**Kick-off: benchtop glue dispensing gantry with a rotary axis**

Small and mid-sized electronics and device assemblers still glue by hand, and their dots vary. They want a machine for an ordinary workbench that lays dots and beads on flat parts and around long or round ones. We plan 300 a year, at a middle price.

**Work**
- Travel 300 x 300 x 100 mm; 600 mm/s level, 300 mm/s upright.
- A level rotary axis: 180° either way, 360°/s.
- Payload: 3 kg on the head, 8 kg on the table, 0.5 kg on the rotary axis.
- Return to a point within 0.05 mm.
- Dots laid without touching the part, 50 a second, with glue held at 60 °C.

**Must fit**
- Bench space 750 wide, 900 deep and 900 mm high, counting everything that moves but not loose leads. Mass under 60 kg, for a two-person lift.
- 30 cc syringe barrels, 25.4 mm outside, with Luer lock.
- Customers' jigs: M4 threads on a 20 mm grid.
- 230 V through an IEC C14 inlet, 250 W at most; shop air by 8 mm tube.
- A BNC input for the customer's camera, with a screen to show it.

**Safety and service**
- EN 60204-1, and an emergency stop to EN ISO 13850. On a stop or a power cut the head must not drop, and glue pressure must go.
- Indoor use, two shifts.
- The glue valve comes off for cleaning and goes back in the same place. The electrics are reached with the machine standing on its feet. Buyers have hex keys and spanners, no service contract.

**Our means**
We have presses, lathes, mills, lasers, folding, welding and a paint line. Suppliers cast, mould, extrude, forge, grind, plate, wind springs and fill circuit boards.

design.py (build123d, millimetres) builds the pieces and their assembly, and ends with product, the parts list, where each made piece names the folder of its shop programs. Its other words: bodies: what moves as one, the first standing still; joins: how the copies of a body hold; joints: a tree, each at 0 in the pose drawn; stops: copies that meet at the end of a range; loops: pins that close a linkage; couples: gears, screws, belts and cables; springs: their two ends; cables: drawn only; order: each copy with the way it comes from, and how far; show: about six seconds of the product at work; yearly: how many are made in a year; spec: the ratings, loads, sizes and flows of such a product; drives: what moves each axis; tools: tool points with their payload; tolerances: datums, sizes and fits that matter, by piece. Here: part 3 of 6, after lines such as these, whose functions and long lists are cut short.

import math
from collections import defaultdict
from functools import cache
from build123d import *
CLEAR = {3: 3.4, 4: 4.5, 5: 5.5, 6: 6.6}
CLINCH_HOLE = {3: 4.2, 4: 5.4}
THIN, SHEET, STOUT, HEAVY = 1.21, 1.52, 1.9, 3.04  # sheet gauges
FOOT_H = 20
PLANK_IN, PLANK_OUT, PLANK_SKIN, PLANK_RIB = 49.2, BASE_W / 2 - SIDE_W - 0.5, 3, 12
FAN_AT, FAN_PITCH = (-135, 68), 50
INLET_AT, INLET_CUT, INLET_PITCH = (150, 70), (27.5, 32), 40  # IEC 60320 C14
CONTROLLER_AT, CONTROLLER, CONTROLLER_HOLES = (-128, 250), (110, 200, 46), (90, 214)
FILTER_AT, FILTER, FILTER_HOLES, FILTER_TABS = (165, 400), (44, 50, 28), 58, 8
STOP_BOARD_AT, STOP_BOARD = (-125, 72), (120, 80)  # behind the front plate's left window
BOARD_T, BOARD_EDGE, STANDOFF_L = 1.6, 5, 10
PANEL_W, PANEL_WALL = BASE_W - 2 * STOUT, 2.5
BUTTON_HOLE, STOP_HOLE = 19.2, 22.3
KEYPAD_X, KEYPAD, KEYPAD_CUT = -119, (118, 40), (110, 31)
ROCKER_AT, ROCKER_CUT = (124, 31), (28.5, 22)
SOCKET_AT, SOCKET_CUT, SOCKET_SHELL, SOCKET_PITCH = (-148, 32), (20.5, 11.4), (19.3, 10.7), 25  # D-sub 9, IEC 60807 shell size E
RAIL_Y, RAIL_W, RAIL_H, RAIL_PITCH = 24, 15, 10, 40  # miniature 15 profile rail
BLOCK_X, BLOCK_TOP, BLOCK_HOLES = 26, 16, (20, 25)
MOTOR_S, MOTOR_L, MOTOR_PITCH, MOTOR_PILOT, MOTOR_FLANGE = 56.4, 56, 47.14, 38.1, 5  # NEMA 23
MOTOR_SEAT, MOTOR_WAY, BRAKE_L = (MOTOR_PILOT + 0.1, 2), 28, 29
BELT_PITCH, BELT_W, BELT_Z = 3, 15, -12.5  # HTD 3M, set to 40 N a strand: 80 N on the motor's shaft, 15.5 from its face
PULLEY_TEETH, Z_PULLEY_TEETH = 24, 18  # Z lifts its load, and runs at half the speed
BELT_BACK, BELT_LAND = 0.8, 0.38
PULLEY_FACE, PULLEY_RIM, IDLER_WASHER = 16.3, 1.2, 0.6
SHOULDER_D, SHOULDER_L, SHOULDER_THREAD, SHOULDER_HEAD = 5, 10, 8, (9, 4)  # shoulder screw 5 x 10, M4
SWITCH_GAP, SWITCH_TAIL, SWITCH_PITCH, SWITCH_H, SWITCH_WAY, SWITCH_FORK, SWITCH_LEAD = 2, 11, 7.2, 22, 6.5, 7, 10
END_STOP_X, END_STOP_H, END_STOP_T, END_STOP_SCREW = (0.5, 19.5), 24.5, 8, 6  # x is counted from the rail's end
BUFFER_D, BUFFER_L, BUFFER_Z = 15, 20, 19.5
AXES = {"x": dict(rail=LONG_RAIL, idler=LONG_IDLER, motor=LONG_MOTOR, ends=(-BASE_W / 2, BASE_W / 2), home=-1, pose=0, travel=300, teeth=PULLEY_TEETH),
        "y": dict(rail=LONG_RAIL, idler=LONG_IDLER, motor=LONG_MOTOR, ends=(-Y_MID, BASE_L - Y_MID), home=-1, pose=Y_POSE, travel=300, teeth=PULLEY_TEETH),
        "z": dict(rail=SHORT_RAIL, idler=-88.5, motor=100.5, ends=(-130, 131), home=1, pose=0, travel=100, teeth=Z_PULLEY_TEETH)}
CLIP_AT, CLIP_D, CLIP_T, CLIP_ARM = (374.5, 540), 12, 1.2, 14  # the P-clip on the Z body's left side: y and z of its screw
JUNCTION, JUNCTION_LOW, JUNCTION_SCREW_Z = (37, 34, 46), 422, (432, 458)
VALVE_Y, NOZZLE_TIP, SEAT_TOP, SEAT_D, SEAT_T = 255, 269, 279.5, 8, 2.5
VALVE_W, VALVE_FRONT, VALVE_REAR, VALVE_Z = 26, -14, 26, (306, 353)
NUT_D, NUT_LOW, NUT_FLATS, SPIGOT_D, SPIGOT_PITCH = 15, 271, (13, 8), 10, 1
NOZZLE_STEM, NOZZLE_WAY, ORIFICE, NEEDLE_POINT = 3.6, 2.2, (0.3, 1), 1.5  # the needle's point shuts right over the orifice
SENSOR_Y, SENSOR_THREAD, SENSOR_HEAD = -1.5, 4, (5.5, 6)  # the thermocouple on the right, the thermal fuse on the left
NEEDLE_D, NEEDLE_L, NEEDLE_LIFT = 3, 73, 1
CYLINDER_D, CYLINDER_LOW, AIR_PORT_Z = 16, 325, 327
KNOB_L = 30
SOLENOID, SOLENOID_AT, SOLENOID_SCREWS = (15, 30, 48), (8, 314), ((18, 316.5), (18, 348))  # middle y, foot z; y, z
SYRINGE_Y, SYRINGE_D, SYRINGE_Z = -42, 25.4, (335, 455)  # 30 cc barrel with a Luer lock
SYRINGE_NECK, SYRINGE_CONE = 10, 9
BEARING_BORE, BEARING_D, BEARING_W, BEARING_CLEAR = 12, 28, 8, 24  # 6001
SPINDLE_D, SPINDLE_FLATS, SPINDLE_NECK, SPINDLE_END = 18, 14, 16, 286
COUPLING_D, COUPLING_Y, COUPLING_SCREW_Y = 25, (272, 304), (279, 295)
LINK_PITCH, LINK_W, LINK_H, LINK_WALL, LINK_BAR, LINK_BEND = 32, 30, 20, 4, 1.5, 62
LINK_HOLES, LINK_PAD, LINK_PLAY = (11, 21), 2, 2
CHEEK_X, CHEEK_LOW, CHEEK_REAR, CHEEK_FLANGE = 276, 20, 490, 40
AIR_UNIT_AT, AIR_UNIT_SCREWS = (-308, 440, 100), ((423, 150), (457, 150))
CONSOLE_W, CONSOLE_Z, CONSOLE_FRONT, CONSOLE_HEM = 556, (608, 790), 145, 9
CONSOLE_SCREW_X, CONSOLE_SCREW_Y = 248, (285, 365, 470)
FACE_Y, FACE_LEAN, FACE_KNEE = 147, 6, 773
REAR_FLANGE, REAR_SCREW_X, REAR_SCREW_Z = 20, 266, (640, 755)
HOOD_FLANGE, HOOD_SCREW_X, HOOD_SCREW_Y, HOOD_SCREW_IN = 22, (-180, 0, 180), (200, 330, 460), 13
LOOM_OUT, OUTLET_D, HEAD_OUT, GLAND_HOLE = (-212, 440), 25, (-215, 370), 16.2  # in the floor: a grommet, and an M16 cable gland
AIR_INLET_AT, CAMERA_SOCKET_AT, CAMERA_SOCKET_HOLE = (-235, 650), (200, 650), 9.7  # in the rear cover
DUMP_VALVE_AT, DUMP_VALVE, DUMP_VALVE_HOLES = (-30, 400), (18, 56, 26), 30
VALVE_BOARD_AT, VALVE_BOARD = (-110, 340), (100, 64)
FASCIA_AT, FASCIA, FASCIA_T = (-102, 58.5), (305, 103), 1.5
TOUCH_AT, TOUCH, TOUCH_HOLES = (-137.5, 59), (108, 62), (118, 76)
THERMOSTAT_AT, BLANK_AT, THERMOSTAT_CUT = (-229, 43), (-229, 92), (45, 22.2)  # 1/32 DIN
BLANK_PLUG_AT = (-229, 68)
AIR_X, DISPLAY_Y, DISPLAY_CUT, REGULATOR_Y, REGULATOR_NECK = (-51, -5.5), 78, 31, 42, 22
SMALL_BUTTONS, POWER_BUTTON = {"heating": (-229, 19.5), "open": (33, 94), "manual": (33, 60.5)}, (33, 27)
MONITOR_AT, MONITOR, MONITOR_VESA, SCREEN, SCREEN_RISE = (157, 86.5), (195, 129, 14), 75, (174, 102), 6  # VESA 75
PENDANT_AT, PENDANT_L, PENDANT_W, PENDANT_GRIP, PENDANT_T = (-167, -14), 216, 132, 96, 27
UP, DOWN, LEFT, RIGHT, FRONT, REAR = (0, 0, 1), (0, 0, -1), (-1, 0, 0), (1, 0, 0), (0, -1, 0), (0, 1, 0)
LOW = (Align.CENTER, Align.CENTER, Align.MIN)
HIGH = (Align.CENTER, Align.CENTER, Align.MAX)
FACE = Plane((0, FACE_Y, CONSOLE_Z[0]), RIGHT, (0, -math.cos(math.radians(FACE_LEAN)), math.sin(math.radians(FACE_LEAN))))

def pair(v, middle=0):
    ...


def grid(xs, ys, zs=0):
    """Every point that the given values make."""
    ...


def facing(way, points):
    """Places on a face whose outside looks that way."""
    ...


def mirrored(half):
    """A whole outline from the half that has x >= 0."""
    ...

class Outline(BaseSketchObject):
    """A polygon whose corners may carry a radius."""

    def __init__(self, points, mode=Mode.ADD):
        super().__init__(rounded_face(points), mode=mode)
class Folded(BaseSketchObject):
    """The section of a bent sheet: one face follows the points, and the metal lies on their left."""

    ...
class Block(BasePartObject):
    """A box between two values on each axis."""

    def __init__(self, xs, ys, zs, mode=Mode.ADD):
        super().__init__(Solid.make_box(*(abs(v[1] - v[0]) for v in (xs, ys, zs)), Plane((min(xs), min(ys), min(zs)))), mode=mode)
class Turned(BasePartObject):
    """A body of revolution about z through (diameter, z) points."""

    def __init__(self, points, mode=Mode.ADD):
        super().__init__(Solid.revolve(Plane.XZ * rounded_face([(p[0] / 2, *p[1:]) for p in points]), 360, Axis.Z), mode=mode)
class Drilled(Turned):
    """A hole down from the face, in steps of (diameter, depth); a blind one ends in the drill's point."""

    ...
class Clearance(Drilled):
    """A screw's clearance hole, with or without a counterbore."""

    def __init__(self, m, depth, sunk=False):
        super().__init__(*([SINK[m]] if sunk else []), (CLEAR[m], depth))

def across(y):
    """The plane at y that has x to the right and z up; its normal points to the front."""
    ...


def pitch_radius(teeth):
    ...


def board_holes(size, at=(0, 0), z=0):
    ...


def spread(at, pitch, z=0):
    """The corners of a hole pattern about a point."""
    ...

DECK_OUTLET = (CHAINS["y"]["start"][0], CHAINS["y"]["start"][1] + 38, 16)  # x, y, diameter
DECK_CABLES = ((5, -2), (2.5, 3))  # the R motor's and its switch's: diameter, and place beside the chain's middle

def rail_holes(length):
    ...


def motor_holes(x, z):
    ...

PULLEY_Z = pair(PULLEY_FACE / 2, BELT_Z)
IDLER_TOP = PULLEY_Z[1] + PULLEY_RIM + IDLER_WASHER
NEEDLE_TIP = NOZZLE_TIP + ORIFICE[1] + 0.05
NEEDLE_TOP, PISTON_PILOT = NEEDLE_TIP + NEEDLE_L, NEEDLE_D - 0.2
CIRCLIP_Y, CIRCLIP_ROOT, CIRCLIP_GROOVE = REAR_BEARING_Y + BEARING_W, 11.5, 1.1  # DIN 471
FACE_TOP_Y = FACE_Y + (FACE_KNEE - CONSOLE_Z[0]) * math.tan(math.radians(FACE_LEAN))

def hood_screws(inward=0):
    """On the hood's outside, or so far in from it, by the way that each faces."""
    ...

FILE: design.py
def instrument_cutouts(barbs=0):
    """What the console's face and the fascia on it both have; the fascia lets the barbs pass freely."""
    with BuildSketch() as holes:
        with Locations(TOUCH_AT):
            RectangleRounded(TOUCH[0] + 0.6, TOUCH[1] + 0.6, 0.8)
        with Locations(THERMOSTAT_AT, BLANK_AT):
            RectangleRounded(THERMOSTAT_CUT[0] + barbs, THERMOSTAT_CUT[1], 0.8)
        with Locations(*grid(AIR_X, DISPLAY_Y)):
            RectangleRounded(DISPLAY_CUT + barbs, DISPLAY_CUT, 0.8)
        for d, spots in ((REGULATOR_NECK + 0.5, grid(AIR_X, REGULATOR_Y)), (16.2, SMALL_BUTTONS.values()), (16.2 + barbs, [BLANK_PLUG_AT]), (BUTTON_HOLE, [POWER_BUTTON])):
            with Locations(*spots):
                Circle(d / 2)
    return holes.sketch


CONSOLE_SCREWS = grid(pair(CONSOLE_SCREW_X), CONSOLE_SCREW_Y)
DUMP_VALVE_SCREWS = grid(DUMP_VALVE_AT[0], pair(DUMP_VALVE_HOLES / 2, DUMP_VALVE_AT[1]))


def make_console_face():
    """The leaning face and the floor, in one sheet, with three flanges for the hood."""
    (low, top), inner = CONSOLE_Z, CONSOLE_W / 2 - SHEET
    knee, back = FACE_TOP_Y, CHEEK_REAR - 2 * SHEET - 2
    cutouts = instrument_cutouts()
    with BuildPart() as face:
        with BuildSketch(Plane.YZ):
            Folded([(knee + HOOD_FLANGE, top - SHEET), (knee, top - SHEET), (knee, FACE_KNEE), (FACE_Y, low), (back, low)], SHEET)
        extrude(amount=inner - 2 * SHEET - 0.4, both=True)
        with BuildSketch(across(back)):
            Folded([(-inner, low + HOOD_FLANGE), (-inner, low), (inner, low), (inner, low + HOOD_FLANGE)], SHEET)
        extrude(amount=back - CONSOLE_FRONT - 2 * CONSOLE_HEM)
        for way, holes in hood_screws(SHEET).items():
            with Locations(*facing(way, holes)):
                Drilled((CLINCH_HOLE[4], SHEET))
        with BuildSketch(FACE):
            add(cutouts)
            with Locations(*spread(TOUCH_AT, TOUCH_HOLES)):
                Circle(CLINCH_HOLE[3] / 2)
            with Locations(MONITOR_AT):
                RectangleRounded(44, 24, 6)
                with GridLocations(MONITOR_VESA, MONITOR_VESA, 2, 2):
                    Circle(CLEAR[4] / 2)
        extrude(amount=-SHEET, mode=Mode.SUBTRACT)
        with BuildSketch(Plane.XY.offset(low)):
            for d, holes in ((CLINCH_HOLE[4], CONSOLE_SCREWS), (CLINCH_HOLE[3], board_holes(VALVE_BOARD, VALVE_BOARD_AT) + DUMP_VALVE_SCREWS), (OUTLET_D, [LOOM_OUT]), (GLAND_HOLE, [HEAD_OUT])):
                with Locations(*holes):
                    Circle(d / 2)
        extrude(amount=SHEET, mode=Mode.SUBTRACT)
    return face.part


def make_console_rear_cover():
    with BuildPart() as cover:
        with BuildSketch(across(CHEEK_REAR + THIN)):
            with Locations((0, sum(CONSOLE_Z) / 2)):
                RectangleRounded(CONSOLE_W - 2, CONSOLE_Z[1] - CONSOLE_Z[0] - 1, 3)
                with GridLocations(14, 80, 20, 2):
                    SlotOverall(44, 4, rotation=90, mode=Mode.SUBTRACT)
            with Locations(*grid(pair(REAR_SCREW_X), REAR_SCREW_Z)):
                Circle(CLEAR[4] / 2, mode=Mode.SUBTRACT)
            with Locations(AIR_INLET_AT):
                Circle(5, mode=Mode.SUBTRACT)
            with Locations(CAMERA_SOCKET_AT):
                Circle(CAMERA_SOCKET_HOLE / 2, mode=Mode.SUBTRACT)
        extrude(amount=THIN)
    return cover.part


def make_fascia():
    cutouts = instrument_cutouts(1.2)
    with BuildPart() as fascia:
        with BuildSketch():
            with Locations(FASCIA_AT):
                RectangleRounded(*FASCIA, 10)
            add(cutouts, mode=Mode.SUBTRACT)
        extrude(amount=FASCIA_T)
    return fascia.part


def bare_board(size):
    with BuildPart() as board:
        with BuildSketch():
            RectangleRounded(*size, 2)
            with Locations(*board_holes(size)):
                Circle(1.6, mode=Mode.SUBTRACT)
        extrude(amount=BOARD_T)
    return board.part


def make_stop_board():
    return bare_board(STOP_BOARD)


def make_valve_board():
    return bare_board(VALVE_BOARD)


# ================================================================ bought: fasteners and small parts
STANDARD = {"cap": "ISO4762", "button": "ISO7380", "countersunk": "ISO10642", "set": "ISO4026"}
HEADS = {"cap": {3: (5.5, 3, 2.5), 4: (7, 4, 3), 5: (8.5, 5, 4), 6: (10, 6, 5)},  # diameter, height, key
         "button": {3: (5.7, 1.65, 2), 4: (7.6, 2.2, 2.5), 5: (9.5, 2.75, 3), 6: (10.5, 3.3, 4)},
         "countersunk": {3: (6.7, 0, 2)}, "set": {3: (3, 0, 1.5), 4: (4, 0, 2)}}


def make_screw(kind, m, length):
    d, h, key = HEADS[kind][m]
    with BuildPart() as screw:
        with BuildSketch(Plane.XZ):
            with BuildLine():
                Polyline((0, h), (0, -length), (0.38 * m, -length), (m / 2, 0.12 * m - length))
                if kind == "button":
                    Polyline((m / 2, 0.12 * m - length), (m / 2, 0), (d / 2, 0), (d / 2, 0.15 * h))
                    RadiusArc((d / 2, 0.15 * h), (0.2 * d, h), -0.55 * d)
                    Line((0.2 * d, h), (0, h))
                elif kind == "cap":
                    Polyline((m / 2, 0.12 * m - length), (m / 2, 0), (d / 2, 0), (d / 2, 0.9 * h), (0.45 * d, h), (0, h))
                else:
                    Polyline((m / 2, 0.12 * m - length), *[(m / 2, (m - d) / 2)] * (d > m), (d / 2, 0), (0, 0))
            make_face()
        revolve(axis=Axis.Z)
        with BuildSketch(Plane.XY.offset(h)):
            RegularPolygon(key / 2, 6, major_radius=False)
        extrude(amount=-0.55 * key, mode=Mode.SUBTRACT)
    return screw.part


def make_nut(bore, flats, height):
    with BuildPart() as nut:
        with BuildSketch():
            RegularPolygon(flats / 2, 6, major_radius=False)
            Circle(bore / 2, mode=Mode.SUBTRACT)
        extrude(amount=height)
    return nut.part


def turned(*points):
    with BuildPart() as piece:
        Turned(points)
    return piece.part


def make_ring(bore, outside, height):
    return turned((bore, 0), (outside, 0), (outside, height), (bore, height))


def make_clinch_nut(m):
    d, h = {3: (6.3, 1.5), 4: (7.9, 2)}[m]
    return turned((m, -0.9), (CLINCH_HOLE[m], -0.9), (CLINCH_HOLE[m], 0), (d, 0), (d, h), (m, h))


def make_dowel(d, length):
    return turned((0, 0), (d - 1, 0), (d, 0.5), (d, length - 0.5), (d - 1, length), (0, length))


def make_shoulder_screw():
    (d, h), top = SHOULDER_HEAD, SHOULDER_L + SHOULDER_HEAD[1]
    with BuildPart() as screw:
        Turned([(0, -SHOULDER_THREAD), (3, -SHOULDER_THREAD), (4, 0.5 - SHOULDER_THREAD), (4, -2), (3, -2), (3, 0), (SHOULDER_D, 0), (SHOULDER_D, SHOULDER_L), (d, SHOULDER_L), (d, top - 0.4), (d - 0.8, top), (0, top)])
        with BuildSketch(Plane.XY.offset(top)):
            RegularPolygon(2.5 / 2, 6, major_radius=False)
        extrude(amount=-h / 2, mode=Mode.SUBTRACT)
    return screw.part


def make_o_ring(bore, cord):
    with BuildPart() as ring:
        Torus((bore + cord) / 2, cord / 2)
    return ring.part


def make_circlip():
    with BuildPart() as clip:
        with BuildSketch():
            with Locations((0, 0.35)):
                Circle(7.2)
            with Locations(*grid(pair(3.35), -6.6)):
                Circle(1.7)
                Circle(0.85, mode=Mode.SUBTRACT)
            Circle(CIRCLIP_ROOT / 2, mode=Mode.SUBTRACT)
            Rectangle(3.3, 10, align=(Align.CENTER, Align.MAX), mode=Mode.SUBTRACT)
        extrude(amount=1)
    return clip.part


def make_bearing_outer_ring():
    """With its two seals."""
    d, w = BEARING_D, BEARING_W
    return turned((17.4, 0.4), (23.5, 0.4), (23.5, 0), (d - 0.6, 0), (d, 0.3), (d, w - 0.3), (d - 0.6, w), (23.5, w), (23.5, w - 0.4), (17.4, w - 0.4))


FOOT_SEAT = 5.6


def make_foot():
    return turned((6.4, 0), (38, 0), (32, -FOOT_H, 2), (13, -FOOT_H), (13, -FOOT_SEAT), (6.4, -FOOT_SEAT))


def make_buffer():
    return turned((0, -END_STOP_T), (4, -END_STOP_T), (4, 0), (BUFFER_D, 0), (BUFFER_D, BUFFER_L, 1), (0, BUFFER_L))


def make_grommet(hole, bore, panel):
    lip = hole + 2.4
    barb = lip if panel < 2 else hole + 1
    return turned((bore, 1.5), (lip, 1.5, 0.8), (lip, 0), (hole, 0), (hole, -panel), (barb, -panel), (barb, -panel - 1.5, 0.8), (bore, -panel - 1.5))


def make_deck_grommet():
    """It grips both cables, and leaves no way through the deck."""
    with BuildPart() as grommet:
        add(make_grommet(DECK_OUTLET[2], 0, PLANK_SKIN))
        for d, x in DECK_CABLES:
            with Locations((x, 0, 0)):
                Cylinder(d / 2, 4 * PLANK_SKIN, mode=Mode.SUBTRACT)
    return grommet.part


def make_cable_bush(hole, wall):
    """Its slit nose springs out behind the wall."""
    bore, end = hole - 2.5, -wall - 2
    with BuildPart() as bush:
        Turned([(bore, 1), (hole + 2, 1, 0.4), (hole + 2, 0), (hole, 0), (hole, -wall - 0.1), (hole + 0.8, -wall - 0.1), (hole - 1, end), (bore, end)])
        Block(pair(0.6), pair(hole), (end, end + 7), mode=Mode.SUBTRACT)
    return bush.part


# Cable gland M16 x 1.5
CORD_D = 16  # entry thread, major diameter
CORD_TL = 8  # length of the entry thread, from the hexagon
CORD_RING = 1  # sealing ring under the hexagon, squeezed
CORD_S = 19  # spanner size of body and dome nut
CORD_H = 23  # height above the panel, tightened
CORD_HEX = 5.5  # top of the body's hexagon above the panel
CORD_NECK = 16.1  # neck inside the dome nut
CORD_SEAL = 13.2  # outside of the seal
CORD_CMAX = 10  # thickest cable
CORD_NS = 22  # spanner size of the locknut
CORD_NT = 5  # thickness of the locknut
CORD_PANEL = 2  # panel between sealing ring and locknut, as drawn


def cord_helper(s, z, h):
    with BuildPart() as hexagon:
        with Locations((0, 0, z)):
            Cylinder(0.578 * s, h, align=(Align.CENTER, Align.CENTER, Align.MIN))
        chamfer(hexagon.faces().sort_by(Axis.Z)[-1].edges(), 0.05 * s)
        with BuildSketch(Plane.XY.offset(z)):
            RegularPolygon(s / 2, 6, major_radius=False)
        extrude(amount=h, mode=Mode.INTERSECT)
    return hexagon.part


def make_cord_body():
    r, top, end = CORD_D / 2, 0.66 * CORD_H, CORD_RING - CORD_TL
    with BuildPart() as body:
        add(cord_helper(CORD_S, CORD_RING, CORD_HEX - CORD_RING))
        with BuildSketch(Plane.XZ):  # entry thread below, neck for the dome nut above
            Polygon((0, end), (r - 0.7, end), (r, end + 0.7), (r, CORD_RING + 0.5), (CORD_NECK / 2, CORD_RING + 0.5), (CORD_NECK / 2, top), (0, top), align=None)
        revolve(axis=Axis.Z)
        with BuildSketch(Plane.XZ):  # cable bore, and the pocket of the seal
            Polygon((0, -CORD_TL - 1), (CORD_CMAX / 2 + 0.4, -CORD_TL - 1), (CORD_CMAX / 2 + 0.4, CORD_HEX), (CORD_SEAL / 2, CORD_HEX), (CORD_SEAL / 2, top + 1), (0, top + 1), align=None)
        revolve(axis=Axis.Z, mode=Mode.SUBTRACT)
    return body.part


def make_cord_seal():
    with BuildPart() as seal:
        with BuildSketch(Plane.XZ):
            Polygon((CORD_CMAX / 2, CORD_HEX), (CORD_SEAL / 2 - 0.05, CORD_HEX), (CORD_SEAL / 2 - 0.05, 0.7 * CORD_H), (CORD_CMAX / 2 + 0.6, 0.93 * CORD_H), (CORD_CMAX / 2, 0.93 * CORD_H), align=None)
        revolve(axis=Axis.Z)
        with BuildSketch():  # the sealing ring under the hexagon
            Circle(CORD_S / 2)
            Circle(CORD_D / 2 + 0.1, mode=Mode.SUBTRACT)
        extrude(amount=CORD_RING)
    return seal.part


def make_cord_dome_nut():
    low, mouth = CORD_HEX + 1, CORD_CMAX / 2 + 0.7
    with BuildPart() as nut:
        add(cord_helper(CORD_S, low, 0.64 * CORD_H - low))
        with BuildSketch(Plane.XZ):  # the rounded dome
            with BuildLine():
                Polyline((0, low), (0.48 * CORD_S, low), (0.48 * CORD_S, 0.7 * CORD_H))
                RadiusArc((0.48 * CORD_S, 0.7 * CORD_H), (mouth + 0.5, CORD_H), -0.42 * CORD_S)
                Polyline((mouth + 0.5, CORD_H), (0, CORD_H), (0, low))
            make_face()
        revolve(axis=Axis.Z)
        with BuildSketch(Plane.XZ):  # thread, then the cone that squeezes the seal
            Polygon((0, low - 1), (CORD_NECK / 2 + 0.05, low - 1), (CORD_NECK / 2 + 0.05, 0.67 * CORD_H), (CORD_SEAL / 2, 0.7 * CORD_H + 0.1), (mouth, 0.93 * CORD_H), (mouth, CORD_H + 1), (0, CORD_H + 1), align=None)
        revolve(axis=Axis.Z, mode=Mode.SUBTRACT)
    return nut.part


def make_cord_locknut():
    with BuildPart() as nut:
        add(cord_helper(CORD_NS, CORD_PANEL, CORD_NT), rotation=(180, 0, 0))
        Cylinder(CORD_D / 2 + 0.05, 4 * CORD_H, mode=Mode.SUBTRACT)
    return nut.part


# Set screw with a nylon tip
TIP_D = 4  # thread, major diameter
TIP_L = 6  # length with the tip
TIP_PITCH = 0.7  # thread pitch, coarse
TIP_KEY = 2  # hexagon socket, across flats
TIP_SOCKET = 2.5  # socket depth
TIP_TIP = 2  # tip diameter
TIP_OUT = 1  # how far the tip stands out
TIP_IN = 0.9  # how deep the tip sits in the screw


def make_tip_screw():
    up = (Align.CENTER, Align.CENTER, Align.MIN)
    with BuildPart() as screw:
        with Locations((0, 0, TIP_OUT)):
            Cylinder(TIP_D / 2, TIP_L - TIP_OUT, align=up)
        chamfer(screw.edges().filter_by(GeomType.CIRCLE), 0.6 * TIP_PITCH)
        with Locations((0, 0, TIP_OUT)):
            Cylinder(TIP_TIP / 2, TIP_IN, align=up, mode=Mode.SUBTRACT)
        with BuildSketch(Plane.XY.offset(TIP_L)):
            RegularPolygon(TIP_KEY / 2, 6, major_radius=False)
        extrude(amount=-TIP_SOCKET, mode=Mode.SUBTRACT)
    return screw.part


def make_tip_tip():
    with BuildPart() as tip:
        Cylinder(TIP_TIP / 2, TIP_OUT + TIP_IN, align=(Align.CENTER, Align.CENTER, Align.MIN))
        chamfer(tip.edges().sort_by(Axis.Z)[0], 0.08 * TIP_TIP)
    return tip.part


def make_p_clip():
    """Its legs lie on z = 0 toward +x, and the bundle runs along y."""
    middle = CLIP_D / 2 + CLIP_T
    with BuildPart() as clip:
        with BuildSketch(Plane.XZ):
            Rectangle(CLIP_ARM + 5, 2 * CLIP_T, align=(Align.MIN, Align.MIN))
            with Locations((0, middle)):
                Circle(middle)
                Circle(CLIP_D / 2, mode=Mode.SUBTRACT)
        extrude(amount=5, both=True)
        with Locations((CLIP_ARM, 0, 2 * CLIP_T)):
            Drilled((4.4, 2 * CLIP_T))
    return clip.part


SPRING_WASHER = {3: (3.1, 6.2, 0.8), 4: (4.1, 7.6, 0.9)}  # DIN 127, pressed flat
WASHER, TOOTHED_WASHER = (4.3, 9, 0.8), (4.3, 8, 0.5)

# ================================================================ bought: drives and guides
MOTOR_REAR, MOTOR_SHAFT, MOTOR_D, MOTOR_FLAT = 14, 24, 8, 3.5
MOTOR_SOCKET = (-MOTOR_S / 2 - 6, 0, MOTOR_REAR / 2 - MOTOR_L)


def motor_section(screw_room=True):
    with BuildSketch() as section:
        Rectangle(MOTOR_S, MOTOR_S)
        chamfer(section.vertices(), 4)
        if screw_room:
            with PolarLocations(MOTOR_PITCH / math.sqrt(2) + 5, 4, 45):
                SlotCenterToCenter(10, 9.6, mode=Mode.SUBTRACT)
    return section.sketch


def make_motor_flange():
    with BuildPart() as flange:
        extrude(motor_section(False), amount=-MOTOR_FLANGE)
        Cylinder(MOTOR_PILOT / 2, 1.6, align=LOW)
        with Locations(*motor_holes(0, 0)):
            Drilled((5.1, MOTOR_FLANGE))
        with Locations((0, 0, 1.6)):
            Drilled((MOTOR_D + 0.1, MOTOR_FLANGE + 1.6))
    return flange.part


def make_motor_stator():
    """The stack and the rear cap, with a keyed socket for the lead."""
    with BuildPart() as stator:
        extrude(Pos(0, 0, -MOTOR_FLANGE) * motor_section(), amount=MOTOR_FLANGE - MOTOR_L)
        with Locations((0, 0, -MOTOR_FLANGE)):
            Drilled((MOTOR_D + 0.1, MOTOR_L - MOTOR_FLANGE - 3))
        Block((MOTOR_SOCKET[0], -MOTOR_S / 2), pair(8), pair(4, MOTOR_SOCKET[2]))
    return stator.part


def make_motor_shaft():
    low = 3.1 - MOTOR_L
    with BuildPart() as shaft:
        Turned([(0, low), (MOTOR_D, low), (MOTOR_D, MOTOR_SHAFT - 0.5), (MOTOR_D - 1, MOTOR_SHAFT), (0, MOTOR_SHAFT)])
        Block(pair(MOTOR_D), (MOTOR_FLAT, MOTOR_D), (MOTOR_SHAFT - 15, MOTOR_SHAFT), mode=Mode.SUBTRACT)
    return shaft.part


BRAKE_D = 56


def make_motor_brake():
    return turned((0, -MOTOR_L), (BRAKE_D, -MOTOR_L), (BRAKE_D, 1 - MOTOR_L - BRAKE_L), (BRAKE_D - 2, -MOTOR_L - BRAKE_L), (0, -MOTOR_L - BRAKE_L))


PULLEY_GROOVE, PULLEY_FLANGE, PULLEY_SET = 1.28, {PULLEY_TEETH: 26, Z_PULLEY_TEETH: 21}, {PULLEY_TEETH: 4, Z_PULLEY_TEETH: 3}
PULLEY_SCREWS = ((MOTOR_FLAT, REAR), (MOTOR_D / 2, RIGHT))  # where each set screw meets the shaft; it is as long as it is thick


def on_pulley(way, radius):
    return [(way[0] * radius, way[1] * radius, BELT_Z)]


def toothed_wheel(teeth, bore, flange):
    """The pulley has its flange below and the idler above, so that the belt goes straight on."""
    rim = pitch_radius(teeth) - BELT_LAND
    with BuildPart() as wheel:
        with BuildSketch(Plane.XY.offset(BELT_Z)):
            Circle(rim)
            with PolarLocations(rim, teeth, 180 / teeth):
                SlotOverall(2 * PULLEY_GROOVE, 2, mode=Mode.SUBTRACT)
        extrude(amount=PULLEY_FACE / 2, both=True)
        with Locations((0, 0, flange)):
            Cylinder(PULLEY_FLANGE[teeth] / 2, PULLEY_RIM, align=LOW)
        Cylinder(bore / 2, 60, mode=Mode.SUBTRACT)
    return wheel.part


def make_pulley(teeth):
    """It has no hub, so that the belt runs close to the motor's bearing; the set screws lie under the teeth."""
    with BuildPart() as pulley:
        add(toothed_wheel(teeth, MOTOR_D, PULLEY_Z[0] - PULLEY_RIM))
        for _, way in PULLEY_SCREWS:
            with Locations(*facing(way, on_pulley(way, pitch_radius(teeth)))):
                Drilled((PULLEY_SET[teeth], pitch_radius(teeth)))
    return pulley.part


def make_idler_sleeve():
    """The idler's tapped stub axle, with the inner races of its two bearings."""
    low, high = PULLEY_Z[0] - 0.2, PULLEY_Z[1] + PULLEY_RIM + 0.2
    return turned((5, PULLEY_Z[0] - IDLER_WASHER), (12, PULLEY_Z[0] - IDLER_WASHER), (12, low), (10, low), (10, high), (12, high), (12, IDLER_TOP), (5, IDLER_TOP))


def make_idler_wheel(teeth):
    return toothed_wheel(teeth, 10.05, PULLEY_Z[1])


def make_belt(axis):
    """The idler's axis is the origin."""
    a = AXES[axis]
    centres, radius = a["motor"] - a["idler"], pitch_radius(a["teeth"])
    wrap, tooth = math.pi * radius, ((-1.1, 0), (-0.85, 0.6), (-0.4, 1.15), (0.4, 1.15), (0.85, 0.6), (1.1, 0))

    def point(s, r):
        half, s = divmod(s, centres + wrap)
        turn = max(s - centres, 0) / radius
        x, y = min(s, centres) + r * math.sin(turn), r * math.cos(turn)
        return (centres - x, -y, 0) if half else (x, y, 0)

    teeth = round(2 * (centres + wrap) / BELT_PITCH)
    inside = Wire.make_polygon([point((k + 0.5) * BELT_PITCH + u, radius - BELT_LAND - depth) for k in range(teeth) for u, depth in tooth])
    back = (Pos(centres / 2, 0) * SlotCenterToCenter(centres, 2 * (radius + BELT_BACK))).face().outer_wire()
    with BuildPart() as belt:
        extrude(Pos(0, 0, BELT_Z - BELT_W / 2) * Face(back, [inside]), amount=BELT_W, dir=UP)
    return belt.part


def rail_section(play=0):
    w, waist, h = RAIL_W / 2 + play, RAIL_W / 2 - 1.2 + play, RAIL_H
    return mirrored([(w, -play), (w, 0.45 * h), (waist, 0.58 * h), (waist, 0.68 * h), (w, 0.8 * h), (w, h - 0.5 + play), (w - 0.5, h + play)])


RAIL_SINK, BLOCK_L, BLOCK_W, BLOCK_THREAD = 4.5, 42.1, 32, 4


def make_rail(length):
    with BuildPart() as rail:
        with BuildSketch(Plane.YZ):
            Outline(rail_section())
        extrude(amount=length / 2, both=True)
        with Locations(*grid(rail_holes(length), 0, RAIL_H)):
            Drilled((6, RAIL_SINK), (3.5, RAIL_H))
    return rail.part


def make_guide_block():
    with BuildPart() as block:
        Block(pair(26.7 / 2), pair(BLOCK_W / 2), (4, BLOCK_TOP))
        Block(pair(BLOCK_L / 2), pair(BLOCK_W / 2 - 0.5), (4.2, BLOCK_TOP - 0.6))  # end caps with wipers
        with BuildSketch(Plane.YZ):
            Outline(rail_section(0.02))
        extrude(amount=BLOCK_L, both=True, mode=Mode.SUBTRACT)
        with Locations(*spread((0, 0), BLOCK_HOLES, BLOCK_TOP)):
            Drilled((3, BLOCK_THREAD))
    return block.part


SWITCH_FOOT = 3


def make_home_switch():
    """The fork's front is x = 0, and the flag passes along x."""
    with BuildPart() as switch:
        Block((0, SWITCH_TAIL + 4), pair(7), (0, SWITCH_FOOT))
        Block((0, SWITCH_FORK), pair(6), (0, SWITCH_H))
        Block((0, SWITCH_FORK), pair(2), (SWITCH_H - 9, SWITCH_H), mode=Mode.SUBTRACT)
        with Locations(*grid(SWITCH_TAIL, pair(SWITCH_PITCH / 2), SWITCH_FOOT)):
            Clearance(3, SWITCH_FOOT)
    return switch.part


def make_coupling():
    """Its axis is z, which is the product's y."""
    start, end = COUPLING_Y
    with BuildPart() as coupling:
        Turned([(BEARING_BORE, start), (COUPLING_D, start), (COUPLING_D, SPINDLE_END - 1), (COUPLING_D - 3, SPINDLE_END - 1), (COUPLING_D - 3, SPINDLE_END + 4), (COUPLING_D, SPINDLE_END + 4),
                (COUPLING_D, end), (MOTOR_D, end), (MOTOR_D, SPINDLE_END + 1), (BEARING_BORE, SPINDLE_END + 1)])
        with Locations(*facing(FRONT, grid(0, -COUPLING_D / 2, COUPLING_SCREW_Y))):
            Drilled((4, COUPLING_D / 2))
    return coupling.part


def make_chain_link():
    """Its eyes lie at the origin and its pins one pitch along x; the bars butt when it is straight and when it is fully bent."""
    h, cut, inner, leaf = LINK_H / 2, LINK_H / 2 * math.tan(math.radians(LINK_BEND / 2)), LINK_W / 2 - LINK_WALL, LINK_WALL / 2 - 0.05
    play = h * math.tan(math.radians(LINK_PLAY / 2))
    with BuildPart() as link:
        with BuildSketch(Plane.XZ):
            Outline([(play, -h), (LINK_PITCH - play, -h), (LINK_PITCH, 0), (LINK_PITCH - cut, h), (cut, h), (0, 0)])
        extrude(amount=LINK_W / 2, both=True)
        Block(pair(2 * LINK_PITCH), pair(inner), pair(h - LINK_BAR), mode=Mode.SUBTRACT)
        for s in (-1, 1):
            with Locations(*facing((0, s, 0), [(LINK_PITCH, s * LINK_W / 2, 0)]), *facing((0, -s, 0), [(0, s * inner, 0)])):
                Drilled((LINK_H + 0.2, LINK_WALL - leaf))
            with Locations(*facing((0, s, 0), [(0, s * LINK_W / 2, 0)])):
                Cylinder(h - 0.2, leaf, align=HIGH)
                Drilled((8.04, leaf))
            with Locations(*facing((0, s, 0), [(LINK_PITCH, s * (inner + 0.05), 0)])):
                Cylinder(h - 0.2, leaf - 0.05, align=LOW)
                Cylinder(4, LINK_WALL - 0.1, align=LOW)
    return link.part


def make_chain_end(moving):
    """The fixed end has no eyes; the moving end has no pins, and a pad under its floor."""
    with BuildPart() as link:
        add(make_chain_link())
        Block((LINK_PITCH, 2 * LINK_PITCH) if moving else (-LINK_PITCH, 0), pair(LINK_W), pair(LINK_H), mode=Mode.SUBTRACT)
        if moving:
            Block((4, LINK_PITCH), pair(LINK_W / 2 - LINK_WALL), (-LINK_H / 2 - LINK_PAD, -LINK_H / 2))
        with Locations(*grid(LINK_HOLES, 0, LINK_H / 2)):
            Drilled((6.2, LINK_BAR), (CLEAR[3], LINK_H + LINK_PAD))
    return link.part


# ================================================================ bought: electrics in the base
TERMINAL_STEP, TERMINAL_H = 17, 20


def make_supply(size, holes, m):
    """The screw terminals lie at +y."""
    w, length, h = size
    with BuildPart() as supply:
        Block(pair(w / 2), (-length / 2, length / 2 - TERMINAL_STEP), (0, h))
        Block(pair(w / 2), pair(length / 2), (0, 6))
        Block(pair(w / 2 - 8), (length / 2 - TERMINAL_STEP, length / 2 - 3), (0, TERMINAL_H))
        with Locations((0, -TERMINAL_STEP / 2, h)):
            with GridLocations(10, 1, w // 10 - 1, 1):  # vents
                Box(3, length / 2, 2, mode=Mode.SUBTRACT)
        with Locations(*facing(DOWN, spread((0, 0), holes))):
            Drilled((m, 5.5))
    return supply.part


CONTROLLER_FLANGE, CONTROLLER_PLUGS, PLUG_PITCH, PLUG_X, PLUG_Z = 2, 15, 13, 45, (14, 28)


def make_controller():
    w, length, h = CONTROLLER
    with BuildPart() as case:
        Block(pair(w / 2), pair(CONTROLLER_HOLES[1] / 2 + 6), (0, CONTROLLER_FLANGE))
        Block(pair(w / 2), pair(length / 2), (0, PLUG_Z[0]))
        Block((-w / 2, PLUG_X - 10), pair(length / 2), (0, h))
        with Locations((-10, 0, h)):
            with GridLocations(8, 1, 10, 1):  # the drives' heat sink
                Box(5, length, 24, mode=Mode.SUBTRACT)
        with Locations(*spread((0, 0), CONTROLLER_HOLES, CONTROLLER_FLANGE)):
            Clearance(4, CONTROLLER_FLANGE)
        with Locations((PLUG_X, 0, PLUG_Z[0])):
            with GridLocations(1, PLUG_PITCH, 1, CONTROLLER_PLUGS):  # keyed terminal plugs
                Box(12, PLUG_PITCH - 2, PLUG_Z[1] - PLUG_Z[0], align=LOW)
    return case.part


def make_mains_filter():
    w, length, h = FILTER
    with BuildPart() as case:
        Box(w, length, h, align=LOW)
        fillet(case.edges().filter_by(Axis.Z), 3)
        Block(pair(FILTER_HOLES / 2 + 5), pair(7), (0, 1))
        with Locations(*grid(pair(FILTER_HOLES / 2), 0, 1)):
            Clearance(4, 1)
        with Locations(*grid(pair(FILTER_TABS), pair(length / 2), h / 2)):
            Box(6.3, 16, 0.8)
    return case.part


FAN_S, FAN_T = 60, 25


def make_fan_frame():
    """It blows toward -z."""
    with BuildPart() as frame:
        with BuildSketch():
            RectangleRounded(FAN_S, FAN_S, 4)
            Circle(57 / 2, mode=Mode.SUBTRACT)
            with GridLocations(FAN_PITCH, FAN_PITCH, 2, 2):
                Circle(4.3 / 2, mode=Mode.SUBTRACT)
        extrude(amount=FAN_T)
        Cylinder(15.5, 3, align=LOW)
        with PolarLocations(22, 3, 90):
            Box(14, 3, 3, align=LOW)
    return frame.part


def make_fan_rotor():
    with BuildPart() as rotor:
        with Locations((0, 0, 3)):
            Cylinder(15.5, FAN_T - 4, align=LOW)
        with Locations((0, 0, FAN_T / 2 + 1)):
            with PolarLocations(20, 7):
                Box(13, 1, 19, rotation=(40, 0, 0))
    return rotor.part


INLET_T, INLET_DEPTH = 3, 32


def make_mains_inlet():
    pins = ((-7, 3), (7, 3), (0, 7))
    with BuildPart() as inlet:
        with BuildSketch():
            RectangleRounded(31, 36, 2)
            SlotCenterToCenter(INLET_PITCH, 10)
        extrude(amount=INLET_T)
        with BuildSketch():
            RectangleRounded(INLET_CUT[0] - 0.4, INLET_CUT[1] - 0.4, 2.3)
        extrude(amount=8 - INLET_DEPTH)
        with BuildSketch(Plane.XY.offset(INLET_T)):
            Outline(mirrored([(12.3, -3.3), (12.3, 8.3), (7.3, 13.3)]))
        extrude(amount=-16.5, mode=Mode.SUBTRACT)
        Block(pair(12), (-14, -6), (INLET_T - 0.5, INLET_T), mode=Mode.SUBTRACT)  # fuse drawer
        with Locations(*[(x, y, -INLET_DEPTH) for x, y in pins]):
            Box(2, 4, INLET_DEPTH + 1, align=LOW)
        with Locations(*grid(pair(INLET_PITCH / 2), 0, INLET_T)):
            CounterSinkHole(CLEAR[3] / 2, 3.35, INLET_T, 90)
    return inlet.part


LUG_T, LUG_L = 0.8, 18


def make_ring_terminal():
    with BuildPart() as terminal:
        add(make_ring(4.3, 8, LUG_T))
        Block((3, 9), pair(2), (0, LUG_T))
        Block((8, LUG_L), pair(2), (0, 4))
    return terminal.part


RECEPTACLE_L = 21


def make_receptacle():
    """For a 6.3 x 0.8 tab, insulated all round; its mouth is z = 0."""
    with BuildPart() as receptacle:
        Block(pair(2), pair(3.8), (0, RECEPTACLE_L))
        Block(pair(0.4), pair(3.15), (0, 10), mode=Mode.SUBTRACT)
    return receptacle.part


# ================================================================ bought: controls
def clip_in_case(bezel, rise, cut, depth, panel, corner):
    """A bezel on a body; a barb at each end catches behind the panel."""
    with BuildPart() as case:
        with BuildSketch():
            RectangleRounded(*bezel, corner)
        extrude(amount=rise)
        chamfer(case.faces().sort_by(Axis.Z)[-1].edges(), 0.5)
        with BuildSketch():
            RectangleRounded(cut[0] - 0.3, cut[1] - 0.3, corner)
        extrude(amount=-depth)
        with BuildSketch(Plane.XZ):
            Outline(mirrored([(cut[0] / 2 - 0.2, -panel - 5), (cut[0] / 2 + 0.5, -panel - 0.05)]))
        extrude(amount=4, both=True)
    return case.part


def make_pane(w, h, t, corner=0.5):
    """A screen, a window or a key."""
    with BuildPart() as pane:
        with BuildSketch():
            RectangleRounded(w, h, corner)
        extrude(amount=t)
    return pane.part


ROCKER_DEPTH, ROCKER_TAB_L, ROCKER_TAB_X, ROCKER_TAB_Y = 17, 9, (0, 10), (5.5, -5.5)  # out and in; live and neutral


def make_rocker_case():
    with BuildPart() as case:
        add(clip_in_case((31, 25), 2.2, ROCKER_CUT, ROCKER_DEPTH, PANEL_WALL, 1.7))
        Block(pair(13), pair(10), (-2, 3), mode=Mode.SUBTRACT)
        with Locations(*grid(ROCKER_TAB_X, ROCKER_TAB_Y, -ROCKER_DEPTH)):
            Box(0.8, 6.3, ROCKER_TAB_L, align=HIGH)
    return case.part


def make_rocker():
    with BuildPart() as rocker:
        with BuildSketch(Plane.XZ):
            Outline([(-12.8, -2), (12.8, -2), (12.8, 6.5, 0.8), (0, 2.8, 12), (-12.8, 2.6, 0.8)])
        extrude(amount=9.8, both=True)
    return rocker.part


BUTTON_DEPTH, STOP_DEPTH, NUT_T = 22, 44, 3


def make_push_button(d):
    """A stainless bezel and a flat button on a threaded body."""
    return turned((0, -BUTTON_DEPTH), (d - 4, -BUTTON_DEPTH), (d - 4, -13), (d, -13), (d, 0), (d + 3, 0), (d + 3, 0.6), (d - 1, 2), (d - 3.5, 2), (d - 3.5, 0.8), (d - 5.5, 0.8), (d - 5.5, 2.2, 0.5), (0, 2.2))


def make_stop_body():
    return turned((0, -STOP_DEPTH), (21, -STOP_DEPTH), (21, -14), (22, -14), (22, 0), (29, 0), (29, 7), (26, 10), (16, 10), (16, 15), (0, 15))


def make_stop_head():
    with BuildPart() as head:
        Turned([(0, 15), (26, 15), (32, 18), (32, 25.5, 2.5), (16, 28, 20), (0, 28)])
        with Locations((0, 0, 15)):
            with PolarLocations(16.6, 20):  # grip for the twist release
                Cylinder(1.1, 13, align=LOW, mode=Mode.SUBTRACT)
    return head.part


KEYPAD_RISE, KEYPAD_DEPTH, KEY, KEYPAD_WINDOW = 3, 14, (9, 7.5, 2.5, 2), (-31.5, 7.5, 32, 14)
ORANGE_KEYS = ((-42.5, -9), (-31.5, -9), (-20.5, -9), (41.5, 3), (41.5, -8.5))
BLUE_KEYS = ((2, 8.5), (2, -3), (15, 3), (15, -8.5), (28, 8.5), (28, -3))
KEYPAD_LAMP, KEYPAD_SEAM_X = (41.5, 12), 55


def make_keypad():
    """Two sunk fields: the program number with its three keys, and the jog keys with a status lamp. The face ends at a groove on either side."""
    with BuildPart() as keypad:
        add(clip_in_case(KEYPAD, KEYPAD_RISE, KEYPAD_CUT, KEYPAD_DEPTH, PANEL_WALL, 2.5))
        with BuildSketch(Plane.XY.offset(KEYPAD_RISE)):
            for x, w in ((-31.5, 42), (22, 58)):
                with Locations((x, 0)):
                    RectangleRounded(w, 33, 3)
            with Locations(*grid(pair(KEYPAD_SEAM_X), 0)):
                Rectangle(1.5, KEYPAD[1])
        extrude(amount=-0.5, mode=Mode.SUBTRACT)
        with Locations((*KEYPAD_LAMP, KEYPAD_RISE - 0.5)):
            Turned([(0, 0), (3, 0), (3, 1, 0.8), (0, 1)])
    return keypad.part


CONSOLE_PANEL = SHEET + FASCIA_T
THERMOSTAT_DEPTH, DISPLAY_DEPTH, DISPLAY_RISE, DISPLAY_WINDOW = 75, 28, 5, (21, 15, 0.3)


def make_thermostat():
    with BuildPart() as case:
        add(clip_in_case((48, 24), 4, THERMOSTAT_CUT, THERMOSTAT_DEPTH, CONSOLE_PANEL, 0.8))
        Block(pair(17), (-3, 9), (3.6, 4), mode=Mode.SUBTRACT)
        with Locations((0, -7.5, 4)):
            with GridLocations(9, 1, 4, 1):
                Box(6, 3.5, 1)
    return case.part


def make_blank_plate():
    return clip_in_case((48, 24), 2, THERMOSTAT_CUT, 9, CONSOLE_PANEL, 0.8)


def make_blank_plug():
    return turned((0, -8), (15, -8), (17, -CONSOLE_PANEL - 0.05), (16, -CONSOLE_PANEL - 0.05), (16, 0), (18.5, 0), (18.5, 1.5, 1), (0, 1.5))


def make_pressure_display():
    with BuildPart() as case:
        add(clip_in_case((34.5, 34.5), DISPLAY_RISE - 1.5, (DISPLAY_CUT, DISPLAY_CUT), DISPLAY_DEPTH, CONSOLE_PANEL, 1.5))
        add(make_pane(29, 29, DISPLAY_RISE, 1.5))
        with Locations((0, -10, DISPLAY_RISE)):
            with GridLocations(9, 1, 3, 1):
                Box(6.5, 3.5, 1.4)
    return case.part


REGULATOR_DEPTH, REGULATOR_RISE, KNOB_STEM = 58, 7, 10
REGULATOR_PORTS = {"in": (-6, -6), "through": (6, -6), "gauge": (-6, 6), "out": (6, 6)}


def make_regulator():
    with BuildPart() as body:
        Turned([(0, 12 - REGULATOR_DEPTH), (27, 12 - REGULATOR_DEPTH), (27, -CONSOLE_PANEL), (REGULATOR_NECK, -CONSOLE_PANEL), (REGULATOR_NECK, REGULATOR_RISE), (KNOB_STEM, REGULATOR_RISE), (KNOB_STEM, REGULATOR_RISE + KNOB_STEM), (0, REGULATOR_RISE + KNOB_STEM)])
        with Locations(*[(x, y, -REGULATOR_DEPTH) for x, y in REGULATOR_PORTS.values()]):  # push-in fittings
            Cylinder(4.5, 13, align=LOW)
    return body.part


def make_regulator_knob():
    with BuildPart() as knob:
        Turned([(0, REGULATOR_RISE + KNOB_STEM), (KNOB_STEM, REGULATOR_RISE + KNOB_STEM), (KNOB_STEM, REGULATOR_RISE), (21.6, REGULATOR_RISE), (21, 24, 1.5), (12, 24), (12, 23.5), (0, 23.5)])
        with Locations((0, 0, REGULATOR_RISE + 4)):
            with PolarLocations(11.2, 16):
                Cylinder(1.1, 14, align=LOW, mode=Mode.SUBTRACT)
    return knob.part


TOUCH_BACK, TOUCH_DEPTH = 6, 20


def make_touchscreen():
    """The case stands on four standoffs behind the face; its glass is a piece of its own."""
    with BuildPart() as case:
        Block(pair(TOUCH_HOLES[0] / 2 + 5), pair(TOUCH_HOLES[1] / 2 + 5), (-TOUCH_BACK - 2, -TOUCH_BACK))
        with Locations((0, 0, -TOUCH_DEPTH)):
            add(make_pane(*TOUCH, TOUCH_DEPTH, 0.8))
        with Locations(*spread((0, 0), TOUCH_HOLES, -TOUCH_BACK)):
            Clearance(3, 2)
    return case.part


def make_monitor():
    w, h, t = MONITOR
    with BuildPart() as case:
        add(make_pane(w, h, t, 1.5))
        chamfer(case.faces().sort_by(Axis.Z)[-1].edges(), 0.6)
        Block(pair(SCREEN[0] / 2), pair(SCREEN[1] / 2, SCREEN_RISE), (t - 1, t), mode=Mode.SUBTRACT)
        Block(pair(SCREEN[0] / 2 + 3.5), pair(SCREEN[1] / 2 + 3.5, SCREEN_RISE), (t - 2, t - 1), mode=Mode.SUBTRACT)  # the panel lies behind the bezel
        Block(pair(16), pair(8), (-8, 0))  # sockets
        with Locations((52, 7.5 - h / 2, t)):
            with GridLocations(7.5, 1, 5, 1):
                Cylinder(2.2, 1.6)
        with Locations((77, 7.5 - h / 2, t)):
            Drilled((4.5, 0.6))
        with Locations((85, 7.5 - h / 2, t)):
            Drilled((2, 0.6))
        with Locations(*facing(DOWN, spread((0, 0), (MONITOR_VESA, MONITOR_VESA)))):
            Drilled((4, 6))
    return case.part


BNC_D, BNC_IN, BNC_PITCH, BNC_NUT = 9.5, 16, 0.794, (12.7, 2.3)  # 3/8-32


def make_camera_socket():
    return turned((0, -BNC_IN), (BNC_D, -BNC_IN), (BNC_D, 0), (13, 0), (13, 2), (BNC_D, 2), (BNC_D, 13), (8.3, 13), (8.3, 7), (0, 7))


JACK_H, HOOD_EAR, HOOD_L = 6, 21.5, 44  # D-sub 9


def d_sub_shell(play=0):
    return mirrored([(7.6 + play, -4 - play, 2), (8.5 + play, 4 + play, 2)])


def d_sub_mouth():
    """A socket as it stands on a bought case: flange, shell and two tapped posts."""
    with BuildPart() as mouth:
        add(make_pane(31, 12.5, 1, 1))
        with BuildSketch():
            Outline(d_sub_shell())
        extrude(amount=JACK_H + 1)
        with Locations(*grid(pair(SOCKET_PITCH / 2), 0, 1)):
            add(make_nut(3, 4.8, JACK_H - 1))
    return mouth.part


def make_d_sub_socket():
    with BuildPart() as socket:
        add(make_pane(31, 12.5, 1, 1))
        with Locations((0, 0, -9)):
            add(make_pane(*SOCKET_SHELL, 9, 2))
        with BuildSketch():
            Outline(d_sub_shell())
        extrude(amount=JACK_H + 1)
        with Locations(*grid(pair(SOCKET_PITCH / 2), 0, 1)):
            Drilled((3.2, 1))
    return socket.part


def make_jack_post():
    with BuildPart() as post:
        add(make_nut(3, 4.8, JACK_H - 1))
        Cylinder(1.5, 5, align=HIGH)
        Cylinder(2, 0.8, align=LOW)
    return post.part


def make_d_sub_plug():
    """Drawn where it sits on a socket whose flange lies on z = 0."""
    ear = JACK_H + HOOD_EAR
    with BuildPart() as plug:
        with BuildSketch(Plane.XZ):
            Outline(mirrored([(16, JACK_H), (16, ear, 1), (9.5, ear), (9.5, HOOD_L - 10, 2), (5, HOOD_L - 7, 1)]))
        extrude(amount=7.5, both=True)
        Turned([(0, ear), (10, ear), (10, HOOD_L - 7), (8, HOOD_L), (0, HOOD_L)])
        with BuildSketch(Plane.XY.offset(1.5)):
            Outline(d_sub_shell(0.7))
        extrude(amount=JACK_H)
        with BuildSketch():
            Outline(d_sub_shell(0.05))
        extrude(amount=JACK_H + 1.2, mode=Mode.SUBTRACT)
        with Locations(*grid(pair(SOCKET_PITCH / 2), 0, ear)):
            Drilled((3.2, HOOD_EAR))
    return plug.part


PENDANT_SOCKET = Location(Plane((-3, 0, PENDANT_T / 2), RIGHT, FRONT))
PENDANT_SCREEN, PENDANT_KEYS = (171, 100, 62), (64, 74, 108)  # middle, width, length


def make_pendant():
    """A grip with the keys, and a wider head with the screen. The two shells meet in a seam."""
    with BuildPart() as case:
        with BuildSketch() as plan:
            Outline(mirrored([(PENDANT_GRIP / 2, 0, 16), (PENDANT_GRIP / 2 - 3, 106, 45), (PENDANT_W / 2 + 1, 140, 22), (PENDANT_W / 2 - 5, PENDANT_L, 16)]))
        extrude(amount=PENDANT_T)
        fillet(case.edges().filter_by(Plane.XY), 6)
        with BuildSketch(Plane.XY.offset(PENDANT_T / 2)):
            add(plan.sketch)
            offset(amount=-0.6, mode=Mode.SUBTRACT)
            Rectangle(PENDANT_GRIP / 2, 4, mode=Mode.SUBTRACT)
        extrude(amount=0.4, both=True, mode=Mode.SUBTRACT)
        for y, w, length in (PENDANT_SCREEN, PENDANT_KEYS):
            with Locations((0, y, PENDANT_T - 1.5)):
                add(make_pane(w, length, 2, 4), mode=Mode.SUBTRACT)
        with Locations(PENDANT_SOCKET):
            add(d_sub_mouth())
    return case.part


def make_pendant_keymat():
    with BuildPart() as mat:
        add(make_pane(*PENDANT_KEYS[1:], 1, 4))
        with BuildSketch():
            with GridLocations(11.6, 13, 6, 8):
                RectangleRounded(8.5, 8.5, 2)
        extrude(amount=2.4)
    return mat.part


# ================================================================ bought: air and glue
AIR_BODY, AIR_GAUGE = (40, 30), (14, 40, 26, 50)  # side, height; the gauge's height, diameter, back and front
AIR_BRACKET_T, AIR_PORT, GAUGE_THREAD = 2, (-36, 14), 9.7  # G1/8


def make_air_unit():
    """Filter regulator with its bracket; the shop's 8 mm air tube plugs in at the rear, and the outlet's elbow points down at the front."""
    (side, h), wall = AIR_BODY, -CHEEK_X - STOUT - AIR_UNIT_AT[0]
    screws = [(wall - AIR_BRACKET_T, y - AIR_UNIT_AT[1], z - AIR_UNIT_AT[2]) for y, z in AIR_UNIT_SCREWS]
    with BuildPart() as body:
        add(make_pane(side, side, h, 5))
        Turned([(0, h), (36, h), (30, h + 8), (30, h + 22), (KNOB_STEM, h + 22), (KNOB_STEM, h + 22 + KNOB_STEM), (0, h + 22 + KNOB_STEM)])
        Turned([(0, -58), (8, -58), (8, -48), (34, -45, 8), (34, -6), (38, -6), (38, 0), (0, 0)])
        Block((-20, wall), pair(25), (h + 8, h + 8 + AIR_BRACKET_T))
        Block((wall - AIR_BRACKET_T, wall), pair(25), (h + 8, h + 28))
        with Locations(*facing(LEFT, screws)):
            Clearance(4, AIR_BRACKET_T)
        with Locations(*facing(FRONT, [(0, 0, AIR_PORT[1])])):
            Cylinder(8, -2 * AIR_PORT[0] + 12)
        with Locations(*facing(REAR, [(0, 6 - AIR_PORT[0], AIR_PORT[1])])):
            Drilled((8, 18))
        with Locations((0, AIR_PORT[0], AIR_PORT[1])):
            Cylinder(6.5, 20, align=HIGH)
        with Locations(*facing(LEFT, [(-side / 2, 0, AIR_GAUGE[0])])):
            Drilled((GAUGE_THREAD, 8))
    return body.part


def make_air_knob():
    low = AIR_BODY[1] + 22
    with BuildPart() as knob:
        Turned([(0, low + KNOB_STEM), (KNOB_STEM, low + KNOB_STEM), (KNOB_STEM, low), (30, low), (28, low + 35, 3), (0, low + 35)])
        with Locations((0, 0, low + 6)):
            with PolarLocations(15.5, 12):
                Cylinder(2, 30, align=LOW, mode=Mode.SUBTRACT)
    return knob.part


def make_air_gauge():
    """Its axis is z, from the middle of the filter regulator."""
    _, d, back, front = AIR_GAUGE
    return turned((0, AIR_BODY[0] / 2 - 7), (GAUGE_THREAD, AIR_BODY[0] / 2 - 7), (GAUGE_THREAD, AIR_BODY[0] / 2), (14, AIR_BODY[0] / 2), (14, back), (d - 1, back, 2), (d - 1, front - 8), (d, front - 8), (d, front, 1), (d - 5, front), (d - 5, front - 1.5), (0, front - 1.5))


def make_needle():
    flat, neck = ORIFICE[0] + 0.1, SEAT_TOP + 1
    return turned((0, NEEDLE_TIP), (flat, NEEDLE_TIP), (NEEDLE_POINT, NEEDLE_TIP + (NEEDLE_POINT - flat) / 2), (NEEDLE_POINT, neck), (NEEDLE_D, neck + 2), (NEEDLE_D, NEEDLE_TOP - 1), (NEEDLE_D - 0.5, NEEDLE_TOP), (0, NEEDLE_TOP))


def make_nozzle():
    """A carbide cup with the needle's cone seat at its bottom, right over the orifice."""
    (bore, length), low = ORIFICE, SEAT_TOP - SEAT_T
    return turned((bore, NOZZLE_TIP), (1.6, NOZZLE_TIP), (NOZZLE_STEM, NUT_LOW), (NOZZLE_STEM, low), (SEAT_D, low), (SEAT_D, SEAT_TOP), (NOZZLE_WAY + 1, SEAT_TOP), (NOZZLE_WAY, SEAT_TOP - 0.5),
                  (NOZZLE_WAY, NOZZLE_TIP + length + (NOZZLE_WAY - bore) / 2), (bore, NOZZLE_TIP + length))


def make_screw_in_sensor():
    with BuildPart() as sensor:
        add(make_nut(1, *SENSOR_HEAD))
        Turned([(0, -SENSOR_THREAD), (3, -SENSOR_THREAD), (3, SENSOR_HEAD[1]), (0, SENSOR_HEAD[1])])
    return sensor.part


def make_stroke_knob():
    return turned((0, -KNOB_L), (4, -KNOB_L), (5, 0.5 - KNOB_L), (5, 0), (16, 0), (16, 3.5), (15, 4), (0, 4))


FEED_THREAD, FEED_HEX, BARB_L, HOSE_D = 4, 4, 7, 5


def barb(root, way):
    """A hose nipple's outside, from its root: the union nut's thread, then the barb."""
    return [(d, root + way * z) for d, z in ((7, 0), (7, 2.5), (3.6, 2.5), (3.6, 4), (4.4, 4), (3.2, BARB_L), (2.5, BARB_L))]


def make_feed_fitting():
    with BuildPart() as fitting:
        add(make_nut(2.5, 8, FEED_HEX))
        Turned([(2.5, -FEED_THREAD), (5, -FEED_THREAD), (5, FEED_HEX), *barb(FEED_HEX, 1)])
    return fitting.part


def make_hose_nut():
    """Squeezes the hose on its barb, whose root is z = 0."""
    with BuildPart() as nut:
        add(make_nut(HOSE_D, 9, BARB_L))
        Cylinder(3.5, 3, align=LOW, mode=Mode.SUBTRACT)
    return nut.part


DUMP_PORT_Z, DUMP_PORT_L = 12, 8


def make_dump_valve():
    """The inlet is at the front, the outlet at the rear, and the exhaust at the side."""
    w, length, h = DUMP_VALVE
    with BuildPart() as valve:
        add(make_pane(w, length, h, 2))
        for way in (FRONT, REAR):
            with Locations(*facing(way, [(0, way[1] * length / 2, DUMP_PORT_Z)])):  # push-in fittings
                Cylinder(4.5, DUMP_PORT_L, align=LOW)
        with Locations(*facing(RIGHT, [(w / 2, 0, DUMP_PORT_Z)])):
            Drilled((4, 4))
        with Locations(*grid(0, pair(DUMP_VALVE_HOLES / 2), h)):
            Clearance(3, h)
    return valve.part


SOLENOID_PORT = (VALVE_W / 2 + 9, SOLENOID_AT[0] - SOLENOID[1] / 2, 322)
SOLENOID_INLET, ELBOW_H, ELBOW_GRIP = (SOLENOID_PORT[0], SOLENOID_PORT[1] - 7, SOLENOID_PORT[2]), 16, 11


def make_solenoid():
    (w, length, h), (y, z), face = SOLENOID, SOLENOID_AT, VALVE_W / 2
    with BuildPart() as valve:
        Block((face, face + w), pair(length / 2, y), (z, z + h))
        chamfer(valve.edges().filter_by(Axis.Z), 1)
        with Locations(*facing(RIGHT, [(face + w, *p) for p in SOLENOID_SCREWS])):
            Clearance(3, w)
        with Locations(*facing(LEFT, [(face, 0, AIR_PORT_Z)])):
            Drilled((2.5, w / 2))
        with Locations(*facing(FRONT, [SOLENOID_PORT])):
            Drilled((5, 4.5))
    return valve.part


def make_solenoid_elbow():
    x, y, z = SOLENOID_INLET
    with BuildPart() as elbow:
        with Locations(*facing(REAR, [(x, y, z)])):
            Cylinder(4.5, 7, align=LOW)
            Cylinder(2.5, 11, align=LOW)
        with Locations((x, y, z)):
            Turned([(0, -5), (10, -5, 3), (10, 12), (8, 12), (8, 14), (10.5, 14), (10.5, ELBOW_H), (4, ELBOW_H), (4, ELBOW_H - ELBOW_GRIP), (0, ELBOW_H - ELBOW_GRIP)])
    return elbow.part


UNION_AT, FILTER_UNION_AT = (12, 350, 598), (SOLENOID_INLET[0], VALVE_Y + SOLENOID_INLET[1], 361)
LINE_FILTER_L = 20


def make_tube_union(length):
    half = [(4, length / 2), (9, length / 2), (9, length / 2 - 2), (7, length / 2 - 2), (7, length / 2 - 3), (10.5, length / 2 - 3, 1), (10.5, 2), (9, 2)]
    return turned(*half, *[(p[0], -p[1], *p[2:]) for p in half[::-1]])


def make_line_filter():
    """Its stem plugs into the solenoid's elbow."""
    stem = SOLENOID_INLET[2] + ELBOW_H - ELBOW_GRIP - FILTER_UNION_AT[2]
    with BuildPart() as line_filter:
        add(make_tube_union(LINE_FILTER_L))
        Turned([(2.5, stem), (4, stem), (4, 0), (2.5, 0)])
    return line_filter.part


def make_junction_box():
    """It stands on z = 0, with its back on y = 0 and a socket on top."""
    w, deep, h = JUNCTION
    with BuildPart() as box:
        Block(pair(w / 2), (-deep, 0), (0, h))
        chamfer(box.edges().filter_by(Axis.Z), 1)
        with Locations((0, -deep / 2, h)):
            add(d_sub_mouth())
        with Locations(*facing(REAR, grid(0, 0, [z - JUNCTION_LOW for z in JUNCTION_SCREW_Z]))):
            Drilled((3, 9))
    return box.part


SYRINGE_BORE, SYRINGE_EARS, LUER_LOW = 22.6, (45, 26, 2.5), 314


def make_syringe():
    low, top = SYRINGE_Z
    with BuildPart() as barrel:
        with Locations((0, 0, top - SYRINGE_EARS[2])):
            add(make_pane(*SYRINGE_EARS, 11))
        Turned([(0, low - 9), (SYRINGE_NECK, low - 9), (SYRINGE_NECK, low), (SYRINGE_D, low + SYRINGE_CONE, 6), (SYRINGE_D, top), (0, top)])
        Turned([(0, low - 9), (4, low - 9), (4, low + 1), (SYRINGE_BORE, low + 10), (SYRINGE_BORE, top), (0, top)], mode=Mode.SUBTRACT)
    return barrel.part


SYRINGE_CAP_TOP = SYRINGE_Z[1] + 19
